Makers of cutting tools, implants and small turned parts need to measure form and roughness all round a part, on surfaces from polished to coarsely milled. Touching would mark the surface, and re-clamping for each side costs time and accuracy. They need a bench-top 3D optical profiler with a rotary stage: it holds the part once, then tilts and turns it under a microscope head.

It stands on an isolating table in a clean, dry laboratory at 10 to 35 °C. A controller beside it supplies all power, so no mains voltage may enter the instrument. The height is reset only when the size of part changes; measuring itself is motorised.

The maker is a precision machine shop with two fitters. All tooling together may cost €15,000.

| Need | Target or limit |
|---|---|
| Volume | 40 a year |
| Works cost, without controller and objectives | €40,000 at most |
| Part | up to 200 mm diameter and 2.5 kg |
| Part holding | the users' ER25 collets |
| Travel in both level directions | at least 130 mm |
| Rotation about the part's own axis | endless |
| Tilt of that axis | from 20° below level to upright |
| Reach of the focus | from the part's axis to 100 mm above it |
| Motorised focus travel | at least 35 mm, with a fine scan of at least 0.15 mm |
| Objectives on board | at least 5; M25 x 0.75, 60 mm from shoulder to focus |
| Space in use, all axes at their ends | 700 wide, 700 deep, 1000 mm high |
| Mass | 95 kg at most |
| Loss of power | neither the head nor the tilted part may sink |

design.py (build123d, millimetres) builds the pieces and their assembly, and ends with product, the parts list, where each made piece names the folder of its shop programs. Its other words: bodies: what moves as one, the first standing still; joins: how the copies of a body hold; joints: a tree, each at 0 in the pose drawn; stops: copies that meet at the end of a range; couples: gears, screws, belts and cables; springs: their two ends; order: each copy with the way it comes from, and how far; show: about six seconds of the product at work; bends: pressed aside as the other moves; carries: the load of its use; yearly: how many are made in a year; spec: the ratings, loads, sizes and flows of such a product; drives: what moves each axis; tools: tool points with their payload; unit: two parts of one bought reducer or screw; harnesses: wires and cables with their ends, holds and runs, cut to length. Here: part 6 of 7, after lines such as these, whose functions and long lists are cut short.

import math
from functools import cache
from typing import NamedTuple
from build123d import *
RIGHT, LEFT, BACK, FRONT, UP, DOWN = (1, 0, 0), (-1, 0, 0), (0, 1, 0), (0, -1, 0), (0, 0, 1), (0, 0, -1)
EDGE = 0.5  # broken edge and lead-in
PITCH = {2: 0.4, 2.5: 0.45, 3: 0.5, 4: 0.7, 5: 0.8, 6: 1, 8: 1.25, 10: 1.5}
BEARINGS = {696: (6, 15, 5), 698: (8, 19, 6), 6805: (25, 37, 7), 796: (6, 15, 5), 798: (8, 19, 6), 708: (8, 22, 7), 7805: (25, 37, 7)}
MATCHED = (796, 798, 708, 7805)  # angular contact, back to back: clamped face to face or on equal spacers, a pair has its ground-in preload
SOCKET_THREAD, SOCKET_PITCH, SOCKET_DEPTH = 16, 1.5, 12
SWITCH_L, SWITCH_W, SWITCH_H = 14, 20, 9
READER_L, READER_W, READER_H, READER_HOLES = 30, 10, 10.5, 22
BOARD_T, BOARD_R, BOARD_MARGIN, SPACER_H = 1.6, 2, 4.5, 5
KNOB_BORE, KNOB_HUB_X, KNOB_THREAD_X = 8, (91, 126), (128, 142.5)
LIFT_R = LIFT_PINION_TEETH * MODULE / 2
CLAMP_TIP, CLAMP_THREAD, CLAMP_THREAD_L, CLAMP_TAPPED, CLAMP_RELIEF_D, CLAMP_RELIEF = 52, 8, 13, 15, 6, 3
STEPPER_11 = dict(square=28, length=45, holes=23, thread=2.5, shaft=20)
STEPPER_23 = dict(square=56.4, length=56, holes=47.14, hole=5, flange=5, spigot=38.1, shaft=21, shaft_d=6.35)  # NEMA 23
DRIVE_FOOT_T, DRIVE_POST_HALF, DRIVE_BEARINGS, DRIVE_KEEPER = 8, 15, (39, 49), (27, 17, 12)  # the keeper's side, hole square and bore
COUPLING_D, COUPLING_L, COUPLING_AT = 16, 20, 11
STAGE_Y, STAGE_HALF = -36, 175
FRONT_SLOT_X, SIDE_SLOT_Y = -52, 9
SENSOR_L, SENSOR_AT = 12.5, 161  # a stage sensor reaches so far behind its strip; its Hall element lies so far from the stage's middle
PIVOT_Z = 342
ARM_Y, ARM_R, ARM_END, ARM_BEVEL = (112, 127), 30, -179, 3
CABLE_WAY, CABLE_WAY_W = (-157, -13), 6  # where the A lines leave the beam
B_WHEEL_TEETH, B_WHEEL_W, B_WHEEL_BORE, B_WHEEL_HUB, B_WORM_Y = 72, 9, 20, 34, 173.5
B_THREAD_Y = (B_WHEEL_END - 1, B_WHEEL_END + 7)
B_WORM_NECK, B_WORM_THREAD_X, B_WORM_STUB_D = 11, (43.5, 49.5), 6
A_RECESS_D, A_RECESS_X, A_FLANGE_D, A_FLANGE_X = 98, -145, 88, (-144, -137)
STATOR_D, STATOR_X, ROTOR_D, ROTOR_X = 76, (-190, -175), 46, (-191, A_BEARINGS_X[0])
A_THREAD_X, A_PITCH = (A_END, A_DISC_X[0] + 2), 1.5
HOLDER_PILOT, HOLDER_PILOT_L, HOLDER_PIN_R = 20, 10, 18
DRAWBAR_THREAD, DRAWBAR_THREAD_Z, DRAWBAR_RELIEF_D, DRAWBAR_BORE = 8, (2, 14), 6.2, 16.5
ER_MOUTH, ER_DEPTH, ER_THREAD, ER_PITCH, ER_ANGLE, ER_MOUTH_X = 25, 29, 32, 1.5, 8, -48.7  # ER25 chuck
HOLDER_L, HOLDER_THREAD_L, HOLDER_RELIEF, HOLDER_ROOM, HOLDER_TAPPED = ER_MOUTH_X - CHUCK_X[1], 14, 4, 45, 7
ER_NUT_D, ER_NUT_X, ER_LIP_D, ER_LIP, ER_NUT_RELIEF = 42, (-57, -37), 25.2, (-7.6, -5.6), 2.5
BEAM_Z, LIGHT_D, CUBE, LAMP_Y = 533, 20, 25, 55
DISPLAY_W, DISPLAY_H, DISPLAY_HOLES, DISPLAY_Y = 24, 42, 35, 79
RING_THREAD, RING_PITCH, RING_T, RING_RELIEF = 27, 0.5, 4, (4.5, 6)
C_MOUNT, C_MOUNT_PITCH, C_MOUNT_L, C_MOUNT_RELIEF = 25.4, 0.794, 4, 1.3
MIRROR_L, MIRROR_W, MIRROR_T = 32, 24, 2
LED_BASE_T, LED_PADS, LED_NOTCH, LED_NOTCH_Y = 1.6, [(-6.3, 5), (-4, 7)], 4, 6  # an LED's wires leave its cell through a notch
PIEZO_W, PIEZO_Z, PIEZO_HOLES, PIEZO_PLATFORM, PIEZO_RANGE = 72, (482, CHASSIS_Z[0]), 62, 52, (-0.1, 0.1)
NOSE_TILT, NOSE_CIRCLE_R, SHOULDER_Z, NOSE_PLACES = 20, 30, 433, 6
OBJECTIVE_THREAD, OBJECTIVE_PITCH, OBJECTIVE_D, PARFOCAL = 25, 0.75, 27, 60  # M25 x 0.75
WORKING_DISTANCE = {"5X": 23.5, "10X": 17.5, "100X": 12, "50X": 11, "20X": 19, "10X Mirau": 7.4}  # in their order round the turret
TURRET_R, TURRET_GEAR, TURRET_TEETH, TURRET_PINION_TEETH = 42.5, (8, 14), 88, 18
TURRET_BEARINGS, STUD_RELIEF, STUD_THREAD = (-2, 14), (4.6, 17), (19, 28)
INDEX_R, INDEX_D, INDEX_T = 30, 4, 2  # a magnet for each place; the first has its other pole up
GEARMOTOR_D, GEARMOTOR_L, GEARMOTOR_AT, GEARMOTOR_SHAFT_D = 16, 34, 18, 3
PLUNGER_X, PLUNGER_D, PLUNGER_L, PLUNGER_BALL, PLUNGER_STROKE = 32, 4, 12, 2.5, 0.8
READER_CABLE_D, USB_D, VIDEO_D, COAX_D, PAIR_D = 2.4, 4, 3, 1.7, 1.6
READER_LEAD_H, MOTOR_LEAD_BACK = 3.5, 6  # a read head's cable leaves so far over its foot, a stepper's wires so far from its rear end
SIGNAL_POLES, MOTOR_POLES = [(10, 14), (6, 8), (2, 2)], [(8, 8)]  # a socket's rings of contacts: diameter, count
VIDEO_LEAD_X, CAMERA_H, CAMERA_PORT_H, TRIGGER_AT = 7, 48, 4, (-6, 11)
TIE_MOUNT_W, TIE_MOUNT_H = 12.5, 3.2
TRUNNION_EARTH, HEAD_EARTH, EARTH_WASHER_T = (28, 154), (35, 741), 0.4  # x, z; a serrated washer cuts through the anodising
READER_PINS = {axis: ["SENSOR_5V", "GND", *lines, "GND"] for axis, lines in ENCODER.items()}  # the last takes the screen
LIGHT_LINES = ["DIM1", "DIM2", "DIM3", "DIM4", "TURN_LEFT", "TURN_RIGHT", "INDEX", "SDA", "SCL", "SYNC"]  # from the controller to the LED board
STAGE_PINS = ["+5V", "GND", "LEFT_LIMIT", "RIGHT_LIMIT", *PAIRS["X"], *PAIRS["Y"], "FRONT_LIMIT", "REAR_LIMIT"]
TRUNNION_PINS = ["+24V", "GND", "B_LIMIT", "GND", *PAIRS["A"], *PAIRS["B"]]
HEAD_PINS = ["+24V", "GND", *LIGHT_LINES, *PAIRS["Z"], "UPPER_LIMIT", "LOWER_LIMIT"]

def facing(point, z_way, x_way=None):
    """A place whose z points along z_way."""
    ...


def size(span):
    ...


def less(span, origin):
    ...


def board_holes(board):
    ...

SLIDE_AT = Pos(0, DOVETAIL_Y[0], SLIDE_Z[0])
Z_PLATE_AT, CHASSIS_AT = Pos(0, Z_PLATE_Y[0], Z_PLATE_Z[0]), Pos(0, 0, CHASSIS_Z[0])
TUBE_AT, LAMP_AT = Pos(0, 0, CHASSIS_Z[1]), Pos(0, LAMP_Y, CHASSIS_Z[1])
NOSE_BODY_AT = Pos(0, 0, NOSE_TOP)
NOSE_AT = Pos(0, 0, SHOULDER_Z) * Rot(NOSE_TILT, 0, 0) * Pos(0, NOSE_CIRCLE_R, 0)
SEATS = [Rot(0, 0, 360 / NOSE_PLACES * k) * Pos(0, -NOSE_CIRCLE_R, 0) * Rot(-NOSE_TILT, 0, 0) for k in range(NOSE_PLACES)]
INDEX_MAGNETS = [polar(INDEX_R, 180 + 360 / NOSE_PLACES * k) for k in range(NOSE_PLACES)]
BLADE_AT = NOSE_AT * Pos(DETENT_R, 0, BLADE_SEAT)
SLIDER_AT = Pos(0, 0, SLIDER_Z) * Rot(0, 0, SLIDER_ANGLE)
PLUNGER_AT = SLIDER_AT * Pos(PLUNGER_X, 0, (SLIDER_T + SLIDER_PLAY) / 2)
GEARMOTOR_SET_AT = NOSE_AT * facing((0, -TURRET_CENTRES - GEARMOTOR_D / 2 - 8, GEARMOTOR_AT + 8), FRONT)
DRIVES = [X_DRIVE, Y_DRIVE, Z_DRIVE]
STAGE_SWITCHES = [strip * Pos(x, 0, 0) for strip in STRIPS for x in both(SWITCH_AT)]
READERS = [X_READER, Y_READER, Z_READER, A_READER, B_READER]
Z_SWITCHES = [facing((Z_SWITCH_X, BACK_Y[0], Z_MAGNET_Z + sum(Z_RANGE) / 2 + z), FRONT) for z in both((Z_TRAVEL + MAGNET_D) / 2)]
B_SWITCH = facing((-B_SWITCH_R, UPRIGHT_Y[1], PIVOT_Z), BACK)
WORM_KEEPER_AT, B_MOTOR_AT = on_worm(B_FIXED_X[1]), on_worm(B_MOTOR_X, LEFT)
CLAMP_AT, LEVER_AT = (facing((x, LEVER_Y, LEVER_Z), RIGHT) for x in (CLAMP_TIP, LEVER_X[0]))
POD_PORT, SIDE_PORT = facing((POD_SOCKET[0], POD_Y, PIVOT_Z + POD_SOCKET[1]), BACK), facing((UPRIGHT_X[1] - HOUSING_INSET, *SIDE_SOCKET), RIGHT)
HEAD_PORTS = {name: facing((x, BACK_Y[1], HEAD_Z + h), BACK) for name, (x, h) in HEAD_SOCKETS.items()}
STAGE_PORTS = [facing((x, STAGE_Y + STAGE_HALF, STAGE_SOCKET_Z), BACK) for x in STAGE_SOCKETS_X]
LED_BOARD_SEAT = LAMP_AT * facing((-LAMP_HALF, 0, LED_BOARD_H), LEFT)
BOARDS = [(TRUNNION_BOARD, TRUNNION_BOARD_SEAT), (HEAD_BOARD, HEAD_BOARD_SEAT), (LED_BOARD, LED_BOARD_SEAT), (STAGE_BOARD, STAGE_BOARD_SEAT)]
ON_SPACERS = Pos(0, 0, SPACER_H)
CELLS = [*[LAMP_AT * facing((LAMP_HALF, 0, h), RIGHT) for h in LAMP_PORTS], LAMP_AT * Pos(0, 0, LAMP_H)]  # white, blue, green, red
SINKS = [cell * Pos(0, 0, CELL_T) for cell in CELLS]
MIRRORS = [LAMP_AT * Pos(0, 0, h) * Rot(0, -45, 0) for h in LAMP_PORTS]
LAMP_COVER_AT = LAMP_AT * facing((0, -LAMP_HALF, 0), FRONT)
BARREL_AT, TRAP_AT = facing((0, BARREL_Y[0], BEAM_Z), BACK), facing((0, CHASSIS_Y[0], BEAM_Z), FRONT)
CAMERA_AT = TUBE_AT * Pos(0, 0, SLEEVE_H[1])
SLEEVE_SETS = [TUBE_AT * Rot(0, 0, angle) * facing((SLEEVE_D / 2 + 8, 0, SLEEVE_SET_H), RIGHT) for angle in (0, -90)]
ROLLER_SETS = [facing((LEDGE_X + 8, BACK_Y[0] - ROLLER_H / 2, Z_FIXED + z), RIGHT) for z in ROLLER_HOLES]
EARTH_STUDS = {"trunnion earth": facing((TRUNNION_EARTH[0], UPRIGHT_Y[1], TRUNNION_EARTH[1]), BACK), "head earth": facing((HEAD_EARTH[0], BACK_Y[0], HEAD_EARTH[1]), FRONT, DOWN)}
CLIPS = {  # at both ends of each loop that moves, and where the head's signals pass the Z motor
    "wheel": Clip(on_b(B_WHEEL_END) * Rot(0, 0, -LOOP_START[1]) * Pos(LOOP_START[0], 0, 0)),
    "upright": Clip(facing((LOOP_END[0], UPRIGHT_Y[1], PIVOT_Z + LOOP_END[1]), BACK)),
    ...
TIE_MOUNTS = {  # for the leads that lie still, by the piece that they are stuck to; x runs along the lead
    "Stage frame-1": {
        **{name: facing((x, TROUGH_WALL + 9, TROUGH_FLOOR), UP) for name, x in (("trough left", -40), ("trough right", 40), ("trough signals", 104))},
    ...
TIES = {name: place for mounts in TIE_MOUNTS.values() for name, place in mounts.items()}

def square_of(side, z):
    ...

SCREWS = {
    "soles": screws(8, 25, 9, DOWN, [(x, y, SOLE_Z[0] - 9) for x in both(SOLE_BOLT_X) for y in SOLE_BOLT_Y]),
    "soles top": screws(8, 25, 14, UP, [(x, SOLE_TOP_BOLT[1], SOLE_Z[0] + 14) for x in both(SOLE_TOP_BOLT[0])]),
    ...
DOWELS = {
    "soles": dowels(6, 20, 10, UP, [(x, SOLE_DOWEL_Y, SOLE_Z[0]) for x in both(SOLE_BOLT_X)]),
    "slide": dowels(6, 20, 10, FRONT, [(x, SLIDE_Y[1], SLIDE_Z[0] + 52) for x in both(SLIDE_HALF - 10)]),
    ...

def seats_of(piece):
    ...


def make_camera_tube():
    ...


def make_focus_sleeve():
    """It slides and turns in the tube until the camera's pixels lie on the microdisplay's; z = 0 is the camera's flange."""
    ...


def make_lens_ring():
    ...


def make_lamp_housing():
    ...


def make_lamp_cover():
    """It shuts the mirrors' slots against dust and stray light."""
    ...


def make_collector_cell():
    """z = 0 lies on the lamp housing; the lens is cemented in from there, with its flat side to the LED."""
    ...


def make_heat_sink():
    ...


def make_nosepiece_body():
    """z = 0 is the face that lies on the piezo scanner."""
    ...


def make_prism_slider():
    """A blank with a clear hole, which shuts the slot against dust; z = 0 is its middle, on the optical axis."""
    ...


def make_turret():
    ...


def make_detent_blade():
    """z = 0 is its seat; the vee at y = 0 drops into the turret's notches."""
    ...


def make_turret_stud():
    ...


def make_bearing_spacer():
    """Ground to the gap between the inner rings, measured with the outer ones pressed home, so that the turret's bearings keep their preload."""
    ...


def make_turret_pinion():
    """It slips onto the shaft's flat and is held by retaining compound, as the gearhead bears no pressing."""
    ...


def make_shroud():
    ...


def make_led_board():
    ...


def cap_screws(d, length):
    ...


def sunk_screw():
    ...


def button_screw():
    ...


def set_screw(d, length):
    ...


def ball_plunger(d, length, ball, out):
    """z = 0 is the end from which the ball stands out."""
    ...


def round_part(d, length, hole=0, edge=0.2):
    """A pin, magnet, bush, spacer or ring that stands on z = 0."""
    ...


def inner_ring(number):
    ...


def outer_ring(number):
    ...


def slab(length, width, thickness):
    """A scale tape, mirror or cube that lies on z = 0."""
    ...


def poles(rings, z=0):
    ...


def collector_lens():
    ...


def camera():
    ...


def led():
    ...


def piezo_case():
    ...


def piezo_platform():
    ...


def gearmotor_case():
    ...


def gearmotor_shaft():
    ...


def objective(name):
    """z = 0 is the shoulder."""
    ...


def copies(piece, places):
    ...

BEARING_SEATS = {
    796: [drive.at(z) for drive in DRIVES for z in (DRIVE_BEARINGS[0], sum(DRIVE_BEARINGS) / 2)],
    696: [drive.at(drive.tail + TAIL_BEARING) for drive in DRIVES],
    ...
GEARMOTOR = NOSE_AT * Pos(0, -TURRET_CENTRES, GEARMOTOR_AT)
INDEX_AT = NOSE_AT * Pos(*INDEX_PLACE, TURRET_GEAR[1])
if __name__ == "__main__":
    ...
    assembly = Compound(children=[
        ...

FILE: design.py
        TUBE_AT * make_camera_tube(),  # Camera tube-1
        *copies(make_lens_ring(), [TUBE_AT, BARREL_AT]),  # Lens ring
        CAMERA_AT * make_focus_sleeve(),  # Focus sleeve-1
        CAMERA_AT * camera(),  # Camera-1
        LAMP_AT * make_lamp_housing(),  # Lamp housing-1
        LAMP_COVER_AT * make_lamp_cover(),  # Lamp cover-1
        MIRRORS[0] * slab(MIRROR_L, MIRROR_W, MIRROR_T),  # Plate splitter-1
        MIRRORS[1] * slab(MIRROR_L, MIRROR_W, MIRROR_T),  # Dichroic mirror 490-1
        MIRRORS[2] * slab(MIRROR_L, MIRROR_W, MIRROR_T),  # Dichroic mirror 580-1
        *copies(make_collector_cell(), CELLS),  # Collector cell
        *copies(collector_lens(), CELLS),  # Collector lens
        *copies(make_heat_sink(), SINKS),  # Heat sink
        *copies(led(), SINKS),  # LED module
        LED_BOARD_SEAT * ON_SPACERS * make_led_board(),  # LED board-1
        *copies(round_part(6, SPACER_H, 3.2), [seat * Pos(*at, 0) for board, seat in BOARDS for at in board_holes(board)]),  # Spacer

        CHASSIS_AT * piezo_case(),  # Piezo case-1
        CHASSIS_AT * piezo_platform(),  # Piezo platform-1
        NOSE_BODY_AT * make_nosepiece_body(),  # Nosepiece body-1
        NOSE_BODY_AT * make_shroud(),  # Shroud-1
        SLIDER_AT * make_prism_slider(),  # Prism slider-1
        PLUNGER_AT * ball_plunger(PLUNGER_D, PLUNGER_L, PLUNGER_BALL, PLUNGER_STROKE),  # Ball plunger-1
        NOSE_AT * make_turret(),  # Turret-1
        NOSE_AT * make_turret_stud(),  # Turret stud-1
        GEARMOTOR * gearmotor_case(),  # Gearmotor case-1
        GEARMOTOR * Pos(0, 0, TURRET_GEAR[0] - GEARMOTOR_AT) * gearmotor_shaft(),  # Gearmotor shaft-1
        GEARMOTOR * Pos(0, 0, TURRET_GEAR[0] - GEARMOTOR_AT) * make_turret_pinion(),  # Turret pinion-1
        *copies(set_screw(4, 8), [GEARMOTOR_SET_AT, *SLEEVE_SETS, *ROLLER_SETS]),  # Set screw M4x8
        BLADE_AT * make_detent_blade(),  # Detent blade-1
        NOSE_AT * Pos(0, 0, TURRET_BEARINGS[0] + BEARINGS[698][2]) * make_bearing_spacer(),  # Bearing spacer-1
        *copies(round_part(INDEX_D, INDEX_T), [NOSE_AT * Pos(*at, TURRET_GEAR[1] - INDEX_T) for at in INDEX_MAGNETS]),  # Index magnet
        INDEX_AT * Pos(0, 0, 1) * round_part(INDEX_D, 10),  # Index sensor-1
        NOSE_AT * SEATS[0] * objective("5X"),  # Objective 5X-1
        NOSE_AT * SEATS[1] * objective("10X"),  # Objective 10X-1
        NOSE_AT * SEATS[2] * objective("100X"),  # Objective 100X-1
        NOSE_AT * SEATS[3] * objective("50X"),  # Objective 50X-1
        NOSE_AT * SEATS[4] * objective("20X"),  # Objective 20X-1
        NOSE_AT * SEATS[5] * objective("10X Mirau"),  # Objective 10X Mirau-1

        *copies(inner_ring(696), BEARING_SEATS[696]),  # Bearing 696 inner
        *copies(outer_ring(696), BEARING_SEATS[696]),  # Bearing 696 outer
        *copies(inner_ring(698), BEARING_SEATS[698]),  # Bearing 698 inner
        *copies(outer_ring(698), BEARING_SEATS[698]),  # Bearing 698 outer
        *copies(inner_ring(796), BEARING_SEATS[796]),  # Bearing 796 inner
        *copies(outer_ring(796), BEARING_SEATS[796]),  # Bearing 796 outer
        *copies(inner_ring(798), BEARING_SEATS[798]),  # Bearing 798 inner
        *copies(outer_ring(798), BEARING_SEATS[798]),  # Bearing 798 outer
        *copies(inner_ring(708), BEARING_SEATS[708]),  # Bearing 708 inner
        *copies(outer_ring(708), BEARING_SEATS[708]),  # Bearing 708 outer
        *copies(inner_ring(7805), BEARING_SEATS[7805]),  # Bearing 7805 inner
        *copies(outer_ring(7805), BEARING_SEATS[7805]),  # Bearing 7805 outer
        *copies(inner_ring(6805), BEARING_SEATS[6805]),  # Bearing 6805 inner
        *copies(outer_ring(6805), BEARING_SEATS[6805]),  # Bearing 6805 outer
        *cap_screws(2, 4),  # Screw M2x4
        *cap_screws(2.5, 6),  # Screw M2.5x6
        *cap_screws(2.5, 8),  # Screw M2.5x8
        *cap_screws(2.5, 10),  # Screw M2.5x10
        *cap_screws(2.5, 12),  # Screw M2.5x12
        *cap_screws(3, 8),  # Screw M3x8
        *cap_screws(3, 10),  # Screw M3x10
        *cap_screws(3, 12),  # Screw M3x12
        *cap_screws(3, 16),  # Screw M3x16
        *cap_screws(3, 20),  # Screw M3x20
        *cap_screws(3, 25),  # Screw M3x25
        *cap_screws(3, 40),  # Screw M3x40
        *cap_screws(4, 10),  # Screw M4x10
        *cap_screws(4, 12),  # Screw M4x12
        *cap_screws(4, 16),  # Screw M4x16
        *cap_screws(4, 20),  # Screw M4x20
        *cap_screws(4, 25),  # Screw M4x25
        *cap_screws(4, 35),  # Screw M4x35
        *cap_screws(5, 12),  # Screw M5x12
        *cap_screws(5, 20),  # Screw M5x20
        *cap_screws(5, 30),  # Screw M5x30
        *cap_screws(6, 16),  # Screw M6x16
        *cap_screws(6, 20),  # Screw M6x20
        *cap_screws(6, 25),  # Screw M6x25
        *cap_screws(8, 25),  # Screw M8x25
        *cap_screws(8, 60),  # Screw M8x60
        *copies(button_screw(), seats_of("Button screw M3x8")),  # Button screw M3x8
        *copies(sunk_screw(), seats_of("Sunk screw M3x8")),  # Sunk screw M3x8
    ])


# ======== Product
def named(piece, *numbers):
    return [f"{piece}-{number}" for number in numbers]


def one(*pieces):
    return [f"{piece}-1" for piece in pieces]


def copies_in(table, names):
    """The copies that are the screws or dowels of these joints."""
    found, counts = [], {}
    for name, joint in table.items():
        before = counts.get(joint.piece, 0)
        counts[joint.piece] = before + len(joint.seats)
        if name in names:
            found += named(joint.piece, *range(before + 1, counts[joint.piece] + 1))
    return found


def screwed(*names):
    return copies_in(SCREWS, names)


def dowelled(*names):
    return copies_in(DOWELS, names)


def inner(number, *which):
    return named(f"Bearing {number} inner", *which)


def outer(number, *which):
    return named(f"Bearing {number} outer", *which)


def bearing(number, *which):
    return inner(number, *which) + outer(number, *which)


def point(place):
    return [round(value, 4) for value in place.position]


def way_of(place, local=UP):
    return [round(value, 6) for value in (place * Pos(local)).position - place.position]


def put(what, way=None, travel=60, **more):
    step = {"put": [what] if isinstance(what, str) else what}
    return {**step, "from": list(way), "travel": travel, **more} if way else {**step, **more}


def fasten(*names, deep=0):
    return [put(screwed(name), way_of(SCREWS[name].seats[0]), SCREWS[name].length + 2 + deep) for name in names]


def group(name, *steps):
    return {"group": name, "steps": list(steps)}


def joined(how, host, guests):
    return [[guest, host, how] for guest in guests]


def thread(d, pitch, start, end, male=False, at=(0, 0), place=Location()):
    return {"male": male, "d": d, "pitch": pitch, "from": point(place * Pos(*at, start)), "to": point(place * Pos(*at, end))}


def made(material, finish, *names, **more):
    return {name: {"folder": name.lower().replace(" ", "_"), "material": material, "finish": finish, **more} for name in names}


def bought(what, finish, grams=None, **more):
    return {"bought": what, "finish": finish, **({"grams": grams} if grams else {}), **more}


def joint(name, kind, on, moves, place, local=UP, **more):
    return {"name": name, "type": kind, "on": on, "moves": moves, "at": point(place), "axis": way_of(place, local), **more}


def motor_threads(motor):
    return [thread(motor["thread"], PITCH[motor["thread"]], 0, -4.5, at=at[:2]) for at in square_of(motor["holes"], 0)]


FEED_MAGNETS = {"x": named("X magnet", 1, 2), "y": named("Limit magnet", 1, 2), "z": named("Limit magnet", 5)}
FEEDS = {"x": (1, "Ball screw-1", "Ball nut-1"), "y": (2, "Ball screw-2", "Ball nut-2"), "z": (3, "Z screw-1", "Z nut-1")}


def feed_fixed(axis):
    k = FEEDS[axis][0]
    return [*[f"{piece}-{k}" for piece in ("Motor bracket", "Feed motor plate", "Tail block", "Feed motor case", "Read head", "Drive keeper")], *outer(796, 2 * k - 1, 2 * k), *outer(696, k),
            *dowelled(f"{axis} stops", f"{axis} cheeks"), *screwed(*[f"{axis} {name}" for name in ("motor", "cheeks", "keeper", "bracket", "tail", "reader")])]


def feed_turning(axis):
    k, screw, _ = FEEDS[axis]
    return [screw, f"Feed motor shaft-{k}", f"Coupling-{k}", f"Preload ring 6-{k}", f"Nut M6-{k}", *inner(796, 2 * k - 1, 2 * k), *inner(696, k)]


def feed_driven(axis):
    k, _, nut = FEEDS[axis]
    return [nut, f"Nut bracket-{k}", *FEED_MAGNETS[axis], *screwed(f"{axis} nut", f"{axis} plate")]


def feed_joins(axis, bed):
    k, screw, _ = FEEDS[axis]
    return [*joined("press", f"Motor bracket-{k}", outer(796, 2 * k - 1, 2 * k) + dowelled(f"{axis} cheeks")), *joined("press", bed, dowelled(f"{axis} stops")),
            *joined("press", screw, inner(796, 2 * k - 1, 2 * k) + inner(696, k)), *joined("clamp", f"Coupling-{k}", [screw, f"Feed motor shaft-{k}"])]


def feed_steps(axis):
    """Builds a screw drive aside and sets it on its bed."""
    k, screw, nut = FEEDS[axis]
    drive = DRIVES[k - 1]
    tail, motor, above = (way_of(drive.place, local) for local in (UP, DOWN, BACK))
    return [
        put(dowelled(f"{axis} stops"), above), put(f"Read head-{k}", above), *fasten(f"{axis} reader"),
        group(f"{axis} nut unit", put([screw, nut]), put(f"Nut bracket-{k}", tail, drive.tail), *fasten(f"{axis} nut")),
        group(f"{axis} motor unit", put([f"Feed motor case-{k}", f"Feed motor shaft-{k}"]), put(f"Feed motor plate-{k}", tail), *fasten(f"{axis} motor")),
        group(f"{axis} drive", put(f"Motor bracket-{k}"), put(bearing(796, 2 * k), motor), put(bearing(796, 2 * k - 1), motor),
              put(f"Drive keeper-{k}", above), *fasten(f"{axis} keeper"), put(dowelled(f"{axis} cheeks"), motor),
              put(f"@{axis} nut unit", tail), *[put(f"{piece}-{k}", motor) for piece in ("Preload ring 6", "Nut M6", "Coupling")],
              put(f"@{axis} motor unit", motor), *fasten(f"{axis} cheeks"), put(bearing(696, k), tail), put(f"Tail block-{k}", tail)),
        put(f"@{axis} drive", above), *fasten(f"{axis} bracket", f"{axis} tail"),
    ]


def board_steps(k, piece):
    way = way_of(BOARDS[k][1])
    return [put(named("Spacer", *range(4 * k + 1, 4 * k + 5)), way, 25), put(f"{piece}-1", way, 25), *fasten(piece.lower())]


def strip_steps(k, out, inward):
    pair = 2 * k - 1, 2 * k
    return [group(f"strip {k}", put(f"Switch strip-{k}"), put(named("Stage switch", *pair), inward), put(named("Switch screw", *pair), out)),
            put(f"@strip {k}", out), *fasten(f"strip {k}")]


def mount(name):
    return f"Tie mount-{list(TIES).index(name) + 1}"


def mounts_on(*hosts):
    return [mount(name) for host in hosts for name in TIE_MOUNTS[host]]


def mount_steps(host):
    """Each tie mount is pressed onto its face; those that face one way go on in one step."""
    ways = {}
    for name, place in TIE_MOUNTS[host].items():
        ways.setdefault(tuple(way_of(place)), []).append(mount(name))
    return [put(mounts, path=[[0, 3, 0], [0, 0, 40]]) if (host, way) == ("Stage frame-1", BACK) else put(mounts, way) for way, mounts in ways.items()]


def clip_parts(name):
    """The copies of a cable clamp: its posts, itself and its screw."""
    clip, before = CLIPS[name], list(CLIPS.values())[:list(CLIPS).index(name)]
    post, number = sum(other.posts for other in before) + 1, sum(other.d == clip.d for other in before) + 1
    return [*named("Clip post", *range(post, post + clip.posts)), f"{clip.piece}-{number}", *screwed(f"{name} clip")]


def clipped(*names):
    return [copy for name in names for copy in clip_parts(name)]


def clip_steps(*names):
    return [step for name in names for step in (*[put(copy, way_of(CLIPS[name].place), 25) for copy in clip_parts(name)[:-1]], *fasten(f"{name} clip"))]


# ======== Wiring. Lengths are free lengths in mm; the points are where the fitter leads a run.
def last_screw(name):
    return screwed(name)[-1]


def end_on(copy, place, by="lead", **more):
    """An end whose wires leave along the z of its place, in a row along its x."""
    return {"on": copy, "by": by, "at": point(place), "out": way_of(place), "row": way_of(place, RIGHT), **more}


def inside(port, row=RIGHT):
    return port * facing((0, 0, -SOCKET_DEPTH), DOWN, row)


def solder_cups(copy, port, rings):
    """The wires are soldered and sleeved on the bench, before the socket is screwed in."""
    return end_on(copy, inside(port), "solder", pins={str(pole): point(port * Pos(at)) for pole, at in enumerate(poles(rings, -SOCKET_DEPTH), 1)})


def earth_ring(name, **more):
    return end_on(f"Earth washer-{list(EARTH_STUDS).index(name) + 1}", EARTH_STUDS[name] * facing((0, 0, EARTH_WASHER_T), RIGHT, UP), "ring M3", **more)


def header(board, ref, **more):
    return {"board": f"{board} board-1", "ref": ref, **more}


def inline(name, way, mates, by="Micro-Fit 2x2", **more):
    """One half of a plug pair that lies tied to a mount."""
    return end_on(mount(name), TIES[name] * facing((0, 0, TIE_MOUNT_H + INLINE_H[by] / 2), way), by, mates=mates, **more)


def tied(d, *names, **more):
    return {name: {"tie": mount(name), "at": point(TIES[name] * Pos(0, 0, TIE_MOUNT_H + d / 2)), "along": way_of(TIES[name], RIGHT), **more} for name in names}


def clamped(*names):
    return {f"{name} clip": {"by": clip_parts(name)[-2], "at": point(CLIPS[name].eye), "along": way_of(CLIPS[name].eye, RIGHT), "after": last_screw(f"{name} clip")} for name in names}


def bedded(copy, at, along, **more):
    """A dab of neutral silicone, where a groove leaves no room for a tie."""
    return {"by": "glue", "on": copy, "at": at, "along": along, **more}


def covered(cover, *via, **more):
    return {"via": list(via), "cover": cover, **more}


def wires(first, second, nets, wire, colours, amps, pins=None, to_pins=None):
    """A wire for each net; where no pins are given they count from 1."""
    counted = range(1, len(nets) + 1)
    return [[net, f"{first}.{pin}", f"{second}.{to_pin}", f"{wire} {colour}", amps] for net, pin, to_pin, colour in zip(nets, pins or counted, to_pins or counted, colours)]


def coil_wires(axis, first, second, pole=1):
    wire, amps = ("AWG22", 2.8) if axis == "B" else ("AWG26", 1)
    return wires(first, second, [f"{axis}_COIL_{end}" for end in ("A1", "A2", "B1", "B2")], wire, ("black", "green", "red", "blue"), amps, range(pole, pole + 4))


def sensor_wires(line, first, second, supply="SENSOR_5V"):
    return wires(first, second, [supply, "GND", line], "AWG28 PTFE", ("brown", "blue", "black"), 0.01)


def reader_end(axis, way=RIGHT):
    k = "XYZAB".index(axis)
    return end_on(f"Read head-{k + 1}", READERS[k] * facing((way[0] * READER_L / 2, 0, READER_LEAD_H), way), pitch=0.3)


def reader_cable(axis, first, second, kind="5x0.05 screened cable"):
    cores = zip(READER_PINS[axis], ("brown", "white", "green", "yellow", "grey", "black"), (0.1, 0.1, 0.01, 0.01, 0.01, 0))
    return {"kind": kind, "d": READER_CABLE_D, "from": first, "to": second, "cores": [[net, str(pin), str(pin), colour, amps] for pin, (net, colour, amps) in enumerate(cores, 1)]}


def pigtail(nets, amps):
    """From a signal socket to its board, pole to pin of the same number. 5 V has a pole of its own, so that no wrong cable brings 24 V onto it."""
    lines = [(pin, net) for pin, net in enumerate(nets, 1) if pin > 2 and not net.endswith(("_P", "_N"))]
    firsts = [pin for pin, net in enumerate(nets, 1) if net.endswith("_P")]
    return {"wires": [*wires("socket", "board", nets[:2], "AWG26 PTFE", ("red", "black"), amps, (24 if nets[0] == "+5V" else 1, 2)),
                      *[[net, f"socket.{pin}", f"board.{pin}", f"AWG28 PTFE {colour}", 0.01] for (pin, net), colour in zip(lines, 2 * COLOURS)]],
            "cables": [{"kind": "1x2x0.08 twisted pair", "d": PAIR_D, "from": "socket", "to": "board",
                        "cores": [[nets[pin - 1], str(pin), str(pin), shade, 0.02] for pin, shade in ((first, colour), (first + 1, "white"))]} for first, colour in zip(firsts, COLOURS)]}


def stepper_end(k, way):
    side, back = STEPPER_11["square"] / 2, MOTOR_LEAD_BACK - STEPPER_11["length"]
    return end_on(f"Feed motor case-{k}", DRIVES[k - 1].place * facing((way[0] * side, way[1] * side, back), way), pitch=1)


def stage_switch_end(k):
    way = RIGHT if k % 2 else LEFT
    return end_on(f"Stage switch-{k}", STAGE_SWITCHES[k - 1] * facing((way[0] * SWITCH_L / 2, 0, -SENSOR_L / 2), way), pitch=0.9)


def limit_switch_end(k, way):
    return end_on(f"Limit switch-{k}", [*Z_SWITCHES, B_SWITCH][k - 1] * facing((0, way[1] * SWITCH_W / 2, SWITCH_H / 2), way), pitch=0.9)


def in_cable_way(x, y):
    return bedded("Rear arm-1", [x, y, PIVOT_Z + x * CABLE_WAY[1] / CABLE_WAY[0]], [CABLE_WAY[0], 0, CABLE_WAY[1]], after=last_screw("rear pivot"))


def led_harness(k, *way):
    sink, height = SINKS[k - 1], -LED_BASE_T - EDGE
    pads = {str(pin): point(sink * Pos(*at, height)) for pin, at in enumerate(LED_PADS, 1)}
    return {"name": f"LED {k}", "after": f"LED module-{k}",
            "ends": {"led": end_on(f"LED module-{k}", sink * facing((-5, LED_NOTCH_Y, height), LEFT), pins=pads), "board": header("LED", f"J{k + 1}", keyed=MARKED, after=last_screw("led board"))},
            "holds": tied(1.8, *[hold for hold in way if isinstance(hold, str)], after=last_screw("led board")),
            "runs": [covered("twisted", "led", *way, "board")],
            "wires": wires("led", "board", [f"ANODE{k}", f"CATHODE{k}"], "AWG26 PTFE", (("white", "blue", "green", "red")[k - 1], "black"), 0.7)}


COLOURS = ["brown", "orange", "yellow", "green", "blue", "violet", "grey", "white", "pink", "black"]
MARKED, EARTH_WIRE = "a sleeve with its socket's number", "AWG22 green-yellow"
INLINE_H = {"Micro-Fit 2x2": 6.9, "Mini-Fit 2x2": 9.6}
BEHIND_B = {"fitted_in_place": True, "after": last_screw("trunnion board")}
PHASES, PHASE_COLOURS = ["PHASE_U", "PHASE_V", "PHASE_W"], ("red", "white", "black")

STAGE_HARNESSES = [
    {"name": "Stage signals", "after": last_screw("stage board"),
     "ends": {"socket": solder_cups("Socket-1", STAGE_PORTS[0], SIGNAL_POLES), "board": header("Stage", "J1", fitted_in_place=True)},
     "holds": tied(5.8, "trough signals", "bay signals"),
     "runs": [covered("braid", "socket", 64, [133, 105, 85], [125, 90, 81], "trough signals", 100, [86, 82, 79], [81, 68, 77], [82, 40, 79], "bay signals", 41, "board")],
     **pigtail(STAGE_PINS, 0.3)},
    {"name": "X reader", "after": last_screw("stage board"),
     "ends": {"reader": reader_end("X"), "board": header("Stage", "J2", keyed=MARKED)},
     "holds": tied(READER_CABLE_D, "right duct"),
     "runs": [["reader", 75, [68, -179, 89], [77, -170, 76], "right duct", 44, "board"]],
     "cables": [reader_cable("X", "reader", "board")]},
    {"name": "Y reader", "after": last_screw("stage board"),
     "ends": {"reader": reader_end("Y"), "board": header("Stage", "J3", keyed=MARKED)},
     "runs": [["reader", 80, [40, -7, 68], [53, -3, 74], [66, -13, 81], "board"]],
     "cables": [reader_cable("Y", "reader", "board")]},
    {"name": "X limits", "after": last_screw("stage board"),
     "ends": {"left": stage_switch_end(1), "right": stage_switch_end(2), "left plug": header("Stage", "J4", keyed=MARKED), "right plug": header("Stage", "J5", keyed=MARKED)},
     "holds": tied(2.8, "left duct", "left bay front", "left bay rear", "trough left", "trough right", "x limits"),
     "runs": [covered("twisted", "left", 75, [-90, -202, 72], "left duct"), covered("twisted", "right", 132, [-66, -202, 72], "left duct"),
              covered("braid", "left duct", 93, [-78, -126, 79], "left bay front", 87, "left bay rear", 123, [-78, 40, 79], [-78, 72, 78], [-72, 83, 78], "trough left"),
              covered("braid", "trough left", 87, [-16, 88.5, 90], [16, 88.5, 90], "trough right", dressed=True), covered("braid", "trough right", 131, [71, 84, 78], [74, 70, 73], [73, 40, 74], "x limits"),
              covered("twisted", "x limits", 70, [55, -35, 76], [56, -52, 71], "left plug"), covered("twisted", "x limits", 85, [51, -35, 76], [51, -62, 69], "right plug")],
     "wires": [*sensor_wires("LEFT_LIMIT", "left", "left plug"), *sensor_wires("RIGHT_LIMIT", "right", "right plug")]},
    {"name": "Y limits", "after": last_screw("stage board"),
     "ends": {"front": stage_switch_end(3), "rear": stage_switch_end(4), "rear plug": header("Stage", "J6", keyed=MARKED), "front plug": header("Stage", "J7", keyed=MARKED)},
     "holds": {"fork": {"at": [163, STAGE_Y + SIDE_SLOT_Y, 77], "along": LEFT}, **tied(2.8, "y limits")},
     "runs": [covered("twisted", "front", 85, [168, -40, 75], "fork"), covered("twisted", "rear", 85, [168, -14, 75], "fork"), covered("braid", "fork", 66, [120, -27, 78], "y limits"),
              covered("twisted", "y limits", 26, [108, -57, 71], "rear plug"), covered("twisted", "y limits", 38, [110, -66, 70], "front plug")],
     "wires": [*sensor_wires("FRONT_LIMIT", "front", "front plug"), *sensor_wires("REAR_LIMIT", "rear", "rear plug")]},
    {"name": "X motor", "after": last_screw("stage board"),
     "ends": {"motor": stepper_end(1, LEFT), "plug": inline("x plug", LEFT, "Stage motors.x")},
     "holds": tied(2.4, "x motor"),
     "runs": [covered("twisted", "motor", 62, [-150, 92, 88], [-134, 91, 87], [-122, 83, 86], "x motor", 39, "plug")],
     "wires": coil_wires("X", "motor", "plug")},
    {"name": "Y motor", "after": last_screw("stage board"),
     "ends": {"motor": stepper_end(2, FRONT), "plug": inline("y plug", LEFT, "Stage motors.y")},
     "runs": [covered("twisted", "motor", 56, [8, 85, 93], [24, 85.5, 89], "plug")],
     "wires": coil_wires("Y", "motor", "plug")},
    {"name": "Stage motors", "after": last_screw("stage board"),
     "ends": {"socket": solder_cups("Motor socket-3", STAGE_PORTS[1], MOTOR_POLES), "x": inline("x plug", RIGHT, "X motor.plug"), "y": inline("y plug", RIGHT, "Y motor.plug")},
     "holds": {**tied(3.8, "motors"), **tied(2.4, "x right", "x left")},
     "runs": [covered("braid", "socket", 88, [156, 106, 92], [136, 98, 95], [124, 84, 90], "motors"),
              covered("twisted", "motors", 41, "y"), covered("twisted", "motors", 83, [76, 84, 92], [58, 85, 94], [42, 83, 91], "x right", 49, "x left", 28, "x")],
     "wires": [*coil_wires("X", "socket", "x"), *coil_wires("Y", "socket", "y", 5)]},
]

TRUNNION_HARNESSES = [
    {"name": "A axis", "after": "@cap",  # the rear arm, the B shaft and all that sits on it are threaded over its bare ends
     "ends": {"reader": reader_end("A"), "stator": end_on("A stator-1", facing((STATOR_X[0], 29, 321), LEFT, (0, 1, 1)), pitch=1.1),
              "board": header("Trunnion", "J2", keyed=MARKED, **BEHIND_B), "plug": inline("a plug", LEFT, "Trunnion motors.a", **BEHIND_B),
              "earth": earth_ring("trunnion earth", **BEHIND_B)},
     "holds": {**tied(READER_CABLE_D, "cap", after=last_screw("a reader")), "fork": {"at": [-190.5, 39.5, 329.5], "along": [4, 1, -3], "body": "cradle"},
               "arm outer": in_cable_way(-130, 123.5), "arm inner": in_cable_way(-30, 118.2), **clamped("wheel", "upright")},
     "runs": [["reader", 27, "cap", 26, "fork"], covered("twisted", "stator", 26, [-197, 34, 326], "fork"),
              covered("braid", "fork", 131, [-174, 41, 327], [-160, 47, 329], [-157, 62, 329], [-158, 108, 329], [-153, 119, 329.5], [-142, 123, 330], "arm outer", 101, "arm inner", 126, [-14, 118.5, 341], [-3, 122, 342], [1, 134, 342], [1, 182, 343], [-3, 194, 338],
                      "wheel clip", 262, [-60, 194, 272], [-85, 187, 215], [-55, 180, 165], "upright clip"),
              ["upright clip", 100, [34, 179, 162], [44, 180, 182], [34, 172, 195], "board"], covered("twisted", "upright clip", 58, [36, 171, 160], "plug"), ["earth", 24, "plug"]],
     "wires": [*wires("stator", "plug", PHASES, "AWG24 PTFE flex", PHASE_COLOURS, 2), ["FRAME", "earth.1", "plug.4", EARTH_WIRE]],
     "cables": [reader_cable("A", "reader", "board", "5x0.05 screened robot cable")]},
    {"name": "B sensors", "after": last_screw("trunnion board"),
     "ends": {"reader": reader_end("B", LEFT), "limit": limit_switch_end(3, BACK), "reader plug": header("Trunnion", "J3", keyed=MARKED), "limit plug": header("Trunnion", "J4")},
     "holds": {**tied(READER_CABLE_D, "b reader"), **tied(3.3, "b sensors", "b sensors low")},
     "runs": [{"via": ["reader", 48, [16, 163, 379.5], "b reader"], "dressed": True},
              ["b reader", 100, [-56, 162.5, 358], [-69, 162.5, 330], "b sensors", 38, "b sensors low", 68, [-62, 168, 242], [-46, 169, 230], "reader plug"],
              covered("twisted", "limit", 58, [-42, 162, 320], [-62, 162, 317], "b sensors"), covered("twisted", "b sensors low", 72, [-56, 161, 246], [-32, 162, 240], "limit plug")],
     "wires": sensor_wires("B_LIMIT", "limit", "limit plug"),
     "cables": [reader_cable("B", "reader", "reader plug")]},
    {"name": "B motor", "after": last_screw("trunnion board"),
     "ends": {"motor": end_on("B motor case-1", B_MOTOR_AT * facing((-STEPPER_23["square"] / 2, 0, 10 - STEPPER_23["length"]), LEFT), pitch=1.6),
              "plug": inline("b plug", LEFT, "Trunnion motors.b", "Mini-Fit 2x2")},
     "runs": [covered("twisted", "motor", 32, "plug")],
     "wires": coil_wires("B", "motor", "plug")},
    {"name": "Trunnion motors", "after": last_screw("trunnion board"),
     "ends": {"socket": solder_cups("Motor socket-1", SIDE_PORT, MOTOR_POLES), "a": inline("a plug", RIGHT, "A axis.plug"), "b": inline("b plug", RIGHT, "B motor.plug", "Mini-Fit 2x2")},
     "runs": [covered("twisted", "socket", 105, [105, 168, 180], [105, 155, 198], [122, 163, 208], "b"), covered("twisted", "socket", 95, [112, 188, 171], [96, 195, 168], [92, 175, 164], "a")],
     "wires": [*coil_wires("B", "socket", "b"), *wires("socket", "a", PHASES, "AWG22", PHASE_COLOURS, 2, (5, 6, 7)), ["FRAME", "socket.8", "a.4", EARTH_WIRE]]},
    {"name": "Trunnion signals", "after": last_screw("trunnion board"),
     "ends": {"socket": solder_cups("Socket-2", POD_PORT, SIGNAL_POLES), "board": header("Trunnion", "J1")},
     "runs": [covered("braid", "socket", 140, [90, 175, 215], [70, 172, 245], [42, 178, 238], "board")],
     **pigtail(TRUNNION_PINS, 0.1)},
]

HEAD_HARNESSES = [
    {"name": "Z sensors", "after": last_screw("head board"),
     "ends": {"reader": reader_end("Z", LEFT), "lower": limit_switch_end(1, BACK), "upper": limit_switch_end(2, BACK),
              "reader plug": header("Head", "J3"), "upper plug": header("Head", "J4", keyed=MARKED), "lower plug": header("Head", "J5", keyed=MARKED)},
     "holds": {**tied(READER_CABLE_D, "z reader"), **tied(3.7, "z sensors low", "z sensors")},
     "runs": [["reader", 69, [26, 120, 525], [6, 120, 519], "z reader", 88, [-21, 125.5, 552], [-22, 126.5, 582], "z sensors low", 22, "z sensors", 90, [-25, 113, 658], [-34, 96, 665], [-54, 94, 662], "reader plug"],
              covered("twisted", "lower", 91, [-25.5, 126, 546], [-25.5, 126.5, 582], "z sensors low"), covered("twisted", "upper", 39, "z sensors low"),
              covered("twisted", "z sensors", 45, [-31, 110, 650], [-38, 103, 655], "lower plug"), covered("twisted", "z sensors", 50, [-34, 113, 649], [-48, 103, 653], "upper plug")],
     "wires": [*sensor_wires("LOWER_LIMIT", "lower", "lower plug"), *sensor_wires("UPPER_LIMIT", "upper", "upper plug")],
     "cables": [reader_cable("Z", "reader", "reader plug")]},
    {"name": "Z motor", "after": last_screw("head earth"),
     "ends": {"motor": stepper_end(3, RIGHT), "plug": inline("z plug", LEFT, "Head motor.z")},
     "runs": [covered("twisted", "motor", 38, [20, 108, 728], [17, 112, 714], "plug")],
     "wires": coil_wires("Z", "motor", "plug")},
    {"name": "Head motor", "after": last_screw("head earth"),
     "ends": {"socket": solder_cups("Motor socket-2", HEAD_PORTS["motor"], MOTOR_POLES), "z": inline("z plug", RIGHT, "Z motor.plug"), "earth": earth_ring("head earth")},
     "runs": [covered("twisted", "socket", 60, [27, 108, 721], [42, 105, 711], [47, 112, 709], "z"), ["earth", 42, [35, 115, 721], [31, 108, 723], "socket"]],
     "wires": [*coil_wires("Z", "socket", "z"), ["FRAME", "socket.8", "earth.1", EARTH_WIRE]]},
    {"name": "Head signals", "after": last_screw("cube seats"),
     "ends": {"socket": solder_cups("Socket-3", HEAD_PORTS["signals"], SIGNAL_POLES), "board": header("Head", "J1", fitted_in_place=True)},
     "holds": clamped("signals"),
     "runs": [covered("braid", "socket", 51, [45, 98, 731], "signals clip", 100, [-10, 88, 726], [-31, 92, 696], "board")],
     **pigtail(HEAD_PINS, 0.35)},
    {"name": "Light link", "after": last_screw("cube seats"),
     "ends": {"head": header("Head", "J2"), "light": header("LED", "J1")},
     "holds": clamped("link fixed", "link"),
     "runs": [covered("braid", "head", 105, [-62, 96, 714], [-77, 100, 680], "link fixed clip", 140, [-77, 103, 590], [-63, 85, 573], [-49, 67, 590], "link clip", 33, [-45, 67, 640], "light")],
     "wires": [*wires("head", "light", 2 * ["LIGHT_5V>+5V", "GND"], "AWG26 PTFE flex", 2 * ["red", "black"], 0.65), *wires("head", "light", LIGHT_LINES, "AWG28 PTFE flex", COLOURS, 0.01, range(5, 15), range(5, 15))]},
    led_harness(1, 46, [30, 38, 598], [22, 31, 597], "led 1", 56, [-30, 31, 598], [-39, 37, 601]),
    led_harness(2, 46, [30, 38, 628], [22, 31, 627], "led 2", 56, [-30, 31, 629], [-39, 37, 632]),
    led_harness(3, 46, [30, 38, 658], [22, 31, 657], "led 3", 56, [-30, 31, 650], [-39, 37, 644]),
    led_harness(4, 60, [-20, 61, 684], [-36, 58, 677], [-40, 56, 665]),
    {"name": "Display", "after": last_screw("led board"),
     "ends": {"display": end_on("Microdisplay-1", facing((-VIDEO_LEAD_X, DISPLAY_Y + 2.7, BEAM_Z + DISPLAY_H / 2), UP), pitch=1), "board": header("LED", "J8")},
     "runs": [covered("twisted", "display", 68, [-12, 80, 574], [-32, 79, 586], [-41, 74, 590], "board")],
     "wires": wires("display", "board", ["+5V", "GND", *LIGHT_LINES[-3:]], "AWG28 PTFE", ("red", "black", "white", "pink", "yellow"), 0.13)},
    {"name": "Trigger", "after": last_screw("led board"),
     "ends": {"camera": end_on("Camera-1", CAMERA_AT * Pos(*TRIGGER_AT, CAMERA_H + CAMERA_PORT_H), "JST GH 4"), "board": header("LED", "J9", keyed=MARKED)},
     "holds": tied(1.6, "trigger"),
     "runs": [covered("twisted", "camera", 50, [-11, 10, 712], [-19, 8, 700], "trigger", 85, [-28, 16, 645], [-41, 34, 621], "board")],
     "wires": wires("camera", "board", ["SYNC", "GND"], "AWG28 PTFE", ("yellow", "black"), 0.01)},
    {"name": "Nose motor", "after": last_screw("led board"),
     "ends": {"motor": end_on("Gearmotor case-1", GEARMOTOR * Pos(0, 0, GEARMOTOR_L), pitch=1), "board": header("LED", "J6", keyed=MARKED)},
     "holds": tied(1.8, "nose motor low", "nose motor"),
     "runs": [covered("twisted", "motor", 82, [-6, -43, 486], [-34, -42, 496], [-42, -34, 506], "nose motor low", 46, "nose motor", 60, [-43, 32, 575], "board")],
     "wires": wires("motor", "board", ["MOTOR2", "MOTOR1"], "AWG26 PTFE flex", ("orange", "grey"), 0.4)},
    {"name": "Index", "after": "Index sensor-1",
     "ends": {"sensor": end_on("Index sensor-1", INDEX_AT * Pos(0, 0, 11), pitch=0.8), "board": header("LED", "J7", fitted_in_place=True, after=last_screw("led board"))},
     "holds": tied(1.6, "index", after=last_screw("nosepiece")),
     "runs": [covered("twisted", "sensor", 70, [-32, 16, 477], [-42, 15.5, 480], [-45, 15, 500], "index", 80, [-43, 26, 550], [-43, 40, 568], "board")],
     "wires": sensor_wires("INDEX", "sensor", "board", "+5V")},
    {"name": "Video", "after": last_screw("display"),
     "ends": {"display": end_on("Microdisplay-1", facing((VIDEO_LEAD_X, DISPLAY_Y + 2.7, BEAM_Z + DISPLAY_H / 2), UP), "mould"), "socket": end_on("Video socket-1", inside(HEAD_PORTS["video"]), "mini HDMI", after=last_screw("cube seats"))},
     "holds": {**tied(VIDEO_D, "video", after=mount("video")), **clamped("video", "video fixed")},
     "runs": [["display", 33, [12, 81, 567], "video", 75, [52, 72, 569], [57, 52, 564], "video clip", 225, [59, -12, 580], [64, -20, 622], [69, 15, 662], "video fixed clip", 16, "socket"]],
     "cables": [{"kind": "HDMI cable, high-flex", "d": VIDEO_D, "from": "display", "to": "socket", "amps": 0.05}]},
    {"name": "Piezo", "after": last_screw("cube seats"),
     "ends": {"scanner": end_on("Piezo case-1", facing((PIEZO_W / 2, -24, 490), RIGHT), "mould"), "socket": end_on("Sensor socket-1", inside(HEAD_PORTS["piezo"]), "push-pull")},
     "holds": clamped("piezo", "piezo fixed"),
     "runs": [covered("braid", "scanner", 73, [48, -27, 501], [45, -35, 526], "piezo clip", 230, [48, -30, 630], [62, 10, 682], "piezo fixed clip", 12, "socket")],
     "cables": [{"kind": kind, "d": COAX_D, "from": "scanner", "to": "socket", "amps": amps} for kind, amps in (("coax 250 V, high-flex", 0.02), *2 * [("triaxial coax, high-flex", 0.001)])]},
    {"name": "Camera", "after": last_screw("cube seats"),
     "ends": {"camera": end_on("Camera-1", CAMERA_AT * facing((0, 0, CAMERA_H + CAMERA_PORT_H), UP, BACK), "USB-C", exit=LEFT), "socket": end_on("Camera socket-1", inside(HEAD_PORTS["camera"]), "USB-C")},
     "holds": clamped("camera", "camera fixed"),
     "runs": [["camera", 72, [-24, -17, 706], "camera clip", 165, [45, -20, 703], [68, 20, 716], "camera fixed clip", 26, "socket"]],
     "cables": [{"kind": "USB cable, high-flex", "d": USB_D, "from": "camera", "to": "socket", "amps": 0.6}]},
]
HARNESSES = STAGE_HARNESSES + TRUNNION_HARNESSES + HEAD_HARNESSES

ALUMINIUM, SHEET = "aluminium 6061-T6", "aluminium 5052-H32"
SCREW_NORMS = {"Screw": "ISO4762", "Button screw": "ISO7380", "Sunk screw": "ISO10642"}
GRAPHITE, BLACK, SATIN = "#38383a anodised aluminium", "#232325 anodised aluminium", "#c6c8ca anodised aluminium"
GRAPHITE_PAINT, BLACK_PAINT, WHITE_PAINT = "#38383a paint", "#232325 paint", "#f6f6f8 paint"
FEED_MOTOR = "stepper motor NEMA 11, 28 x 45, 24 V 1 A, 0.1 N m, four leads AWG26"
B_MOTOR = "stepper motor NEMA 23, 56.4 x 56, 24 V 2.8 A, 1.26 N m, four leads AWG22"
A_MOTOR = "frameless torque motor 76 x 15, 24 V 2 A, 0.9 N m, three fine-stranded PTFE leads AWG24 of 800"
NOSE_MOTOR = "DC gear motor 16 x 34, 5 V 2 W, 0.09 N m, 75 rpm, with leads"
PIEZO = "piezo actuator stage 200 um with flexure guide and capacitive sensor, 100 V, with high-flex leads and push-pull plug"
BALL_SCREW, LEAD_SCREW = "ball screw 8 x 2 with preloaded flange nut", "lead screw 8 x 1 with flange nut"
GUIDE, ROLLERS = "miniature linear guide 12, rail 320 with two blocks", "crossed roller linear guide, size 4 x 120"
NOSE_UP, NOSE_DOWN = way_of(NOSE_AT), way_of(NOSE_AT, DOWN)
OBJECTIVES = [f"Objective {name}" for name in WORKING_DISTANCE]
LAMP_MIRRORS, THRUST_BEARING = one("Plate splitter", "Dichroic mirror 490", "Dichroic mirror 580"), one("Thrust bearing seat", "Thrust bearing runner")
PRELOAD_SCREWS = named("Set screw M4x8", 4, 5, 6)
PLACE_MAGNETS = named("Index magnet", *range(1, NOSE_PLACES + 1))
SHROUD_SCREWS = [put(copy, way_of(seat), 25) for name in ("shroud front", "shroud sides") for copy, seat in zip(screwed(name), SCREWS[name].seats)]
RISE = -math.radians(LIFT_R)  # of the head for a degree of the pinion
PANEL_THREAD = thread(SOCKET_THREAD, SOCKET_PITCH, 0, -SOCKET_DEPTH, True)
JOURNAL_THREAD = thread(BEARINGS[796][0], 0.75, COUPLING_AT + COUPLING_L + 1, DRIVE_BEARINGS[0] - EDGE, True)

product = {
    "name": "Five-axis 3D optical profiler",
    "yearly": 40,
    "pieces": {
        **made("aluminium A356", GRAPHITE_PAINT, "Base", "Arch"),
        **made(ALUMINIUM, GRAPHITE, "Slide block", threads=[thread(CLAMP_THREAD, PITCH[CLAMP_THREAD], -PITCH[CLAMP_THREAD], CLAMP_TAPPED, place=SLIDE_AT.inverse() * CLAMP_AT),
                                                            thread(4, PITCH[4], -12, -23, place=SLIDE_AT.inverse() * SCREWS["clamp stop"].seats[0])]),
        **made(ALUMINIUM, GRAPHITE, "Slide carriage"),
        **made(ALUMINIUM, BLACK, "Bottom plate", "Stage frame", "Top plate", "Trunnion plate", "Left panel", "Right panel", "Head floor", "Back plate", "Z carriage", "Optical chassis",
               "Cube seat", "Light trap", "Lamp housing", "Heat sink", "Labyrinth ring"),
        **made(ALUMINIUM, SATIN, "Knob", "Front support", "Upright", "Front arm", "Rear arm", "Cradle beam", "Motor cap"),
        **made(ALUMINIUM, "aluminium", "Motor bracket", "Feed motor plate", "Nut bracket", "Tail block", "Worm bracket", "B motor plate"),
        **made(SHEET, BLACK, "Switch strip", "Support inset", "Knob cap", "Bay cover", "Drive cover", "Lamp cover"),
        **made(SHEET, SATIN, "Way cover"),
        **made("stainless steel 304", "stainless steel", "Drive keeper", "Worm keeper", "Bearing retainer", "Clutch plate"),
        **made("stainless steel 303", "stainless steel", "Outer spacer", "Inner spacer"),
        **made("brass C360", "brass", "Gib", "Rack", "Turret pinion"),
        **made("alloy steel 42CrMo4", "blackened steel", "Clamp shoe"),
        **made("brass C360", "chrome", "Turret", threads=[thread(OBJECTIVE_THREAD, OBJECTIVE_PITCH, 0, 6, place=seat) for seat in SEATS]),
        **made("phosphor bronze", "bronze", "Lift wheel"),
        **made("bronze CuSn12", "bronze", "Wheel cover", "Knob bush", "B wheel"),
        **made("alloy steel 42CrMo4", "steel", "Lift pinion", "Idler shaft"),
        **made("alloy steel 42CrMo4", "steel", "Knob worm", threads=[thread(KNOB_BORE, PITCH[KNOB_BORE], *KNOB_THREAD_X, True)]),
        **made("alloy steel 42CrMo4", "steel", "B worm", threads=[thread(8, 1, *B_WORM_THREAD_X, True)]),
        **made("alloy steel 42CrMo4", "steel", "B shaft", threads=[thread(B_WHEEL_BORE, 1, *less(B_THREAD_Y, ARM_Y[1]), True)]),
        **made("stainless steel 420", "stainless steel", "Spindle", threads=[thread(BEARINGS[7805][0], A_PITCH, *less(A_THREAD_X, A_FLANGE_X[1]), True)]),
        **made("alloy steel 42CrMo4", "blackened steel", "Chuck"),
        **made("alloy steel 42CrMo4", "blackened steel", "Drawbar", threads=[thread(DRAWBAR_THREAD, PITCH[DRAWBAR_THREAD], *DRAWBAR_THREAD_Z, True)]),
        **made("alloy steel 42CrMo4", "blackened steel", "Clamp screw", threads=[thread(CLAMP_THREAD, PITCH[CLAMP_THREAD], 0, CLAMP_THREAD_L, True)]),
        **made("alloy steel 42CrMo4", "steel", "Collet holder", threads=[thread(ER_THREAD, ER_PITCH, HOLDER_L, HOLDER_L - HOLDER_THREAD_L, True), thread(DRAWBAR_THREAD, PITCH[DRAWBAR_THREAD], -HOLDER_PILOT_L, HOLDER_TAPPED)]),
        **made("alloy steel 42CrMo4", "blackened steel", "Collet nut", threads=[thread(ER_THREAD, ER_PITCH, -size(ER_NUT_X), ER_LIP[0] - ER_NUT_RELIEF)]),
        **made("stainless spring steel 301", "stainless steel", "Detent blade", flexible=True),
        **made("acetal (POM)", "black plastic", "Prism slider"),
        **made("cast polyurethane", WHITE_PAINT, "Head cover"),
        **made("cast polyurethane", BLACK_PAINT, "Drive housing", "Shroud"),
        **made(ALUMINIUM, BLACK, "Camera tube", "Lens barrel", threads=[thread(RING_THREAD, RING_PITCH, 0, RING_RELIEF[0])]),
        **made(ALUMINIUM, BLACK, "Focus sleeve", threads=[thread(C_MOUNT, C_MOUNT_PITCH, C_MOUNT_L, C_MOUNT_RELIEF, True)]),
        **made(ALUMINIUM, BLACK, "Lens ring", threads=[thread(RING_THREAD, RING_PITCH, EDGE, RING_T, True)]),
        **made(ALUMINIUM, BLACK, "Nosepiece body", threads=[thread(6, 1, STUD_THREAD[0], STUD_THREAD[1] + 4, place=NOSE_BODY_AT.inverse() * NOSE_AT)]),
        **made("stainless steel 303", "stainless steel", "Turret stud", threads=[thread(6, 1, *STUD_THREAD, True)]),
        **made("FR4", "green plastic", "Trunnion board", "Head board", "LED board"),
        **made(ALUMINIUM, BLACK, "Reader block", "Collector cell"),
        **made("stainless steel 303", "stainless steel", "Bearing spacer"),
        **made("FR4", "green plastic", "Stage board"),
        **made(SHEET, BLACK, "Cable bracket"),

        **{screw.piece: bought(f"{SCREW_NORMS[screw.kind]} M{screw.d}x{screw.length}", "stainless steel" if screw.kind == "Screw" else "blackened steel") for screw in SCREWS.values()},
        **{pins.piece: {"bought": f"ISO2338 {pins.d}x{pins.length}"} for pins in DOWELS.values() if pins.kind == "Dowel"},
        "Pull dowel 6x20": bought("dowel pin with extraction thread, ISO 8735 6 m6 x 20", "steel"),
        **{f"Bearing {number} {ring}": {"bought": f"BEARING {number}"} for number in BEARINGS if number not in MATCHED for ring in ("inner", "outer")},
        **{f"Bearing {number} {ring}": bought("angular contact ball bearing {}, {} x {} x {}, greased, matched back to back with light preload".format(number, *BEARINGS[number]), "steel")
           for number in MATCHED for ring in ("inner", "outer")},
        **{f"Thrust bearing {part}": bought("thrust ball bearing F8-16M, 8 x 16 x 5", "steel") for part in ("seat", "runner")},
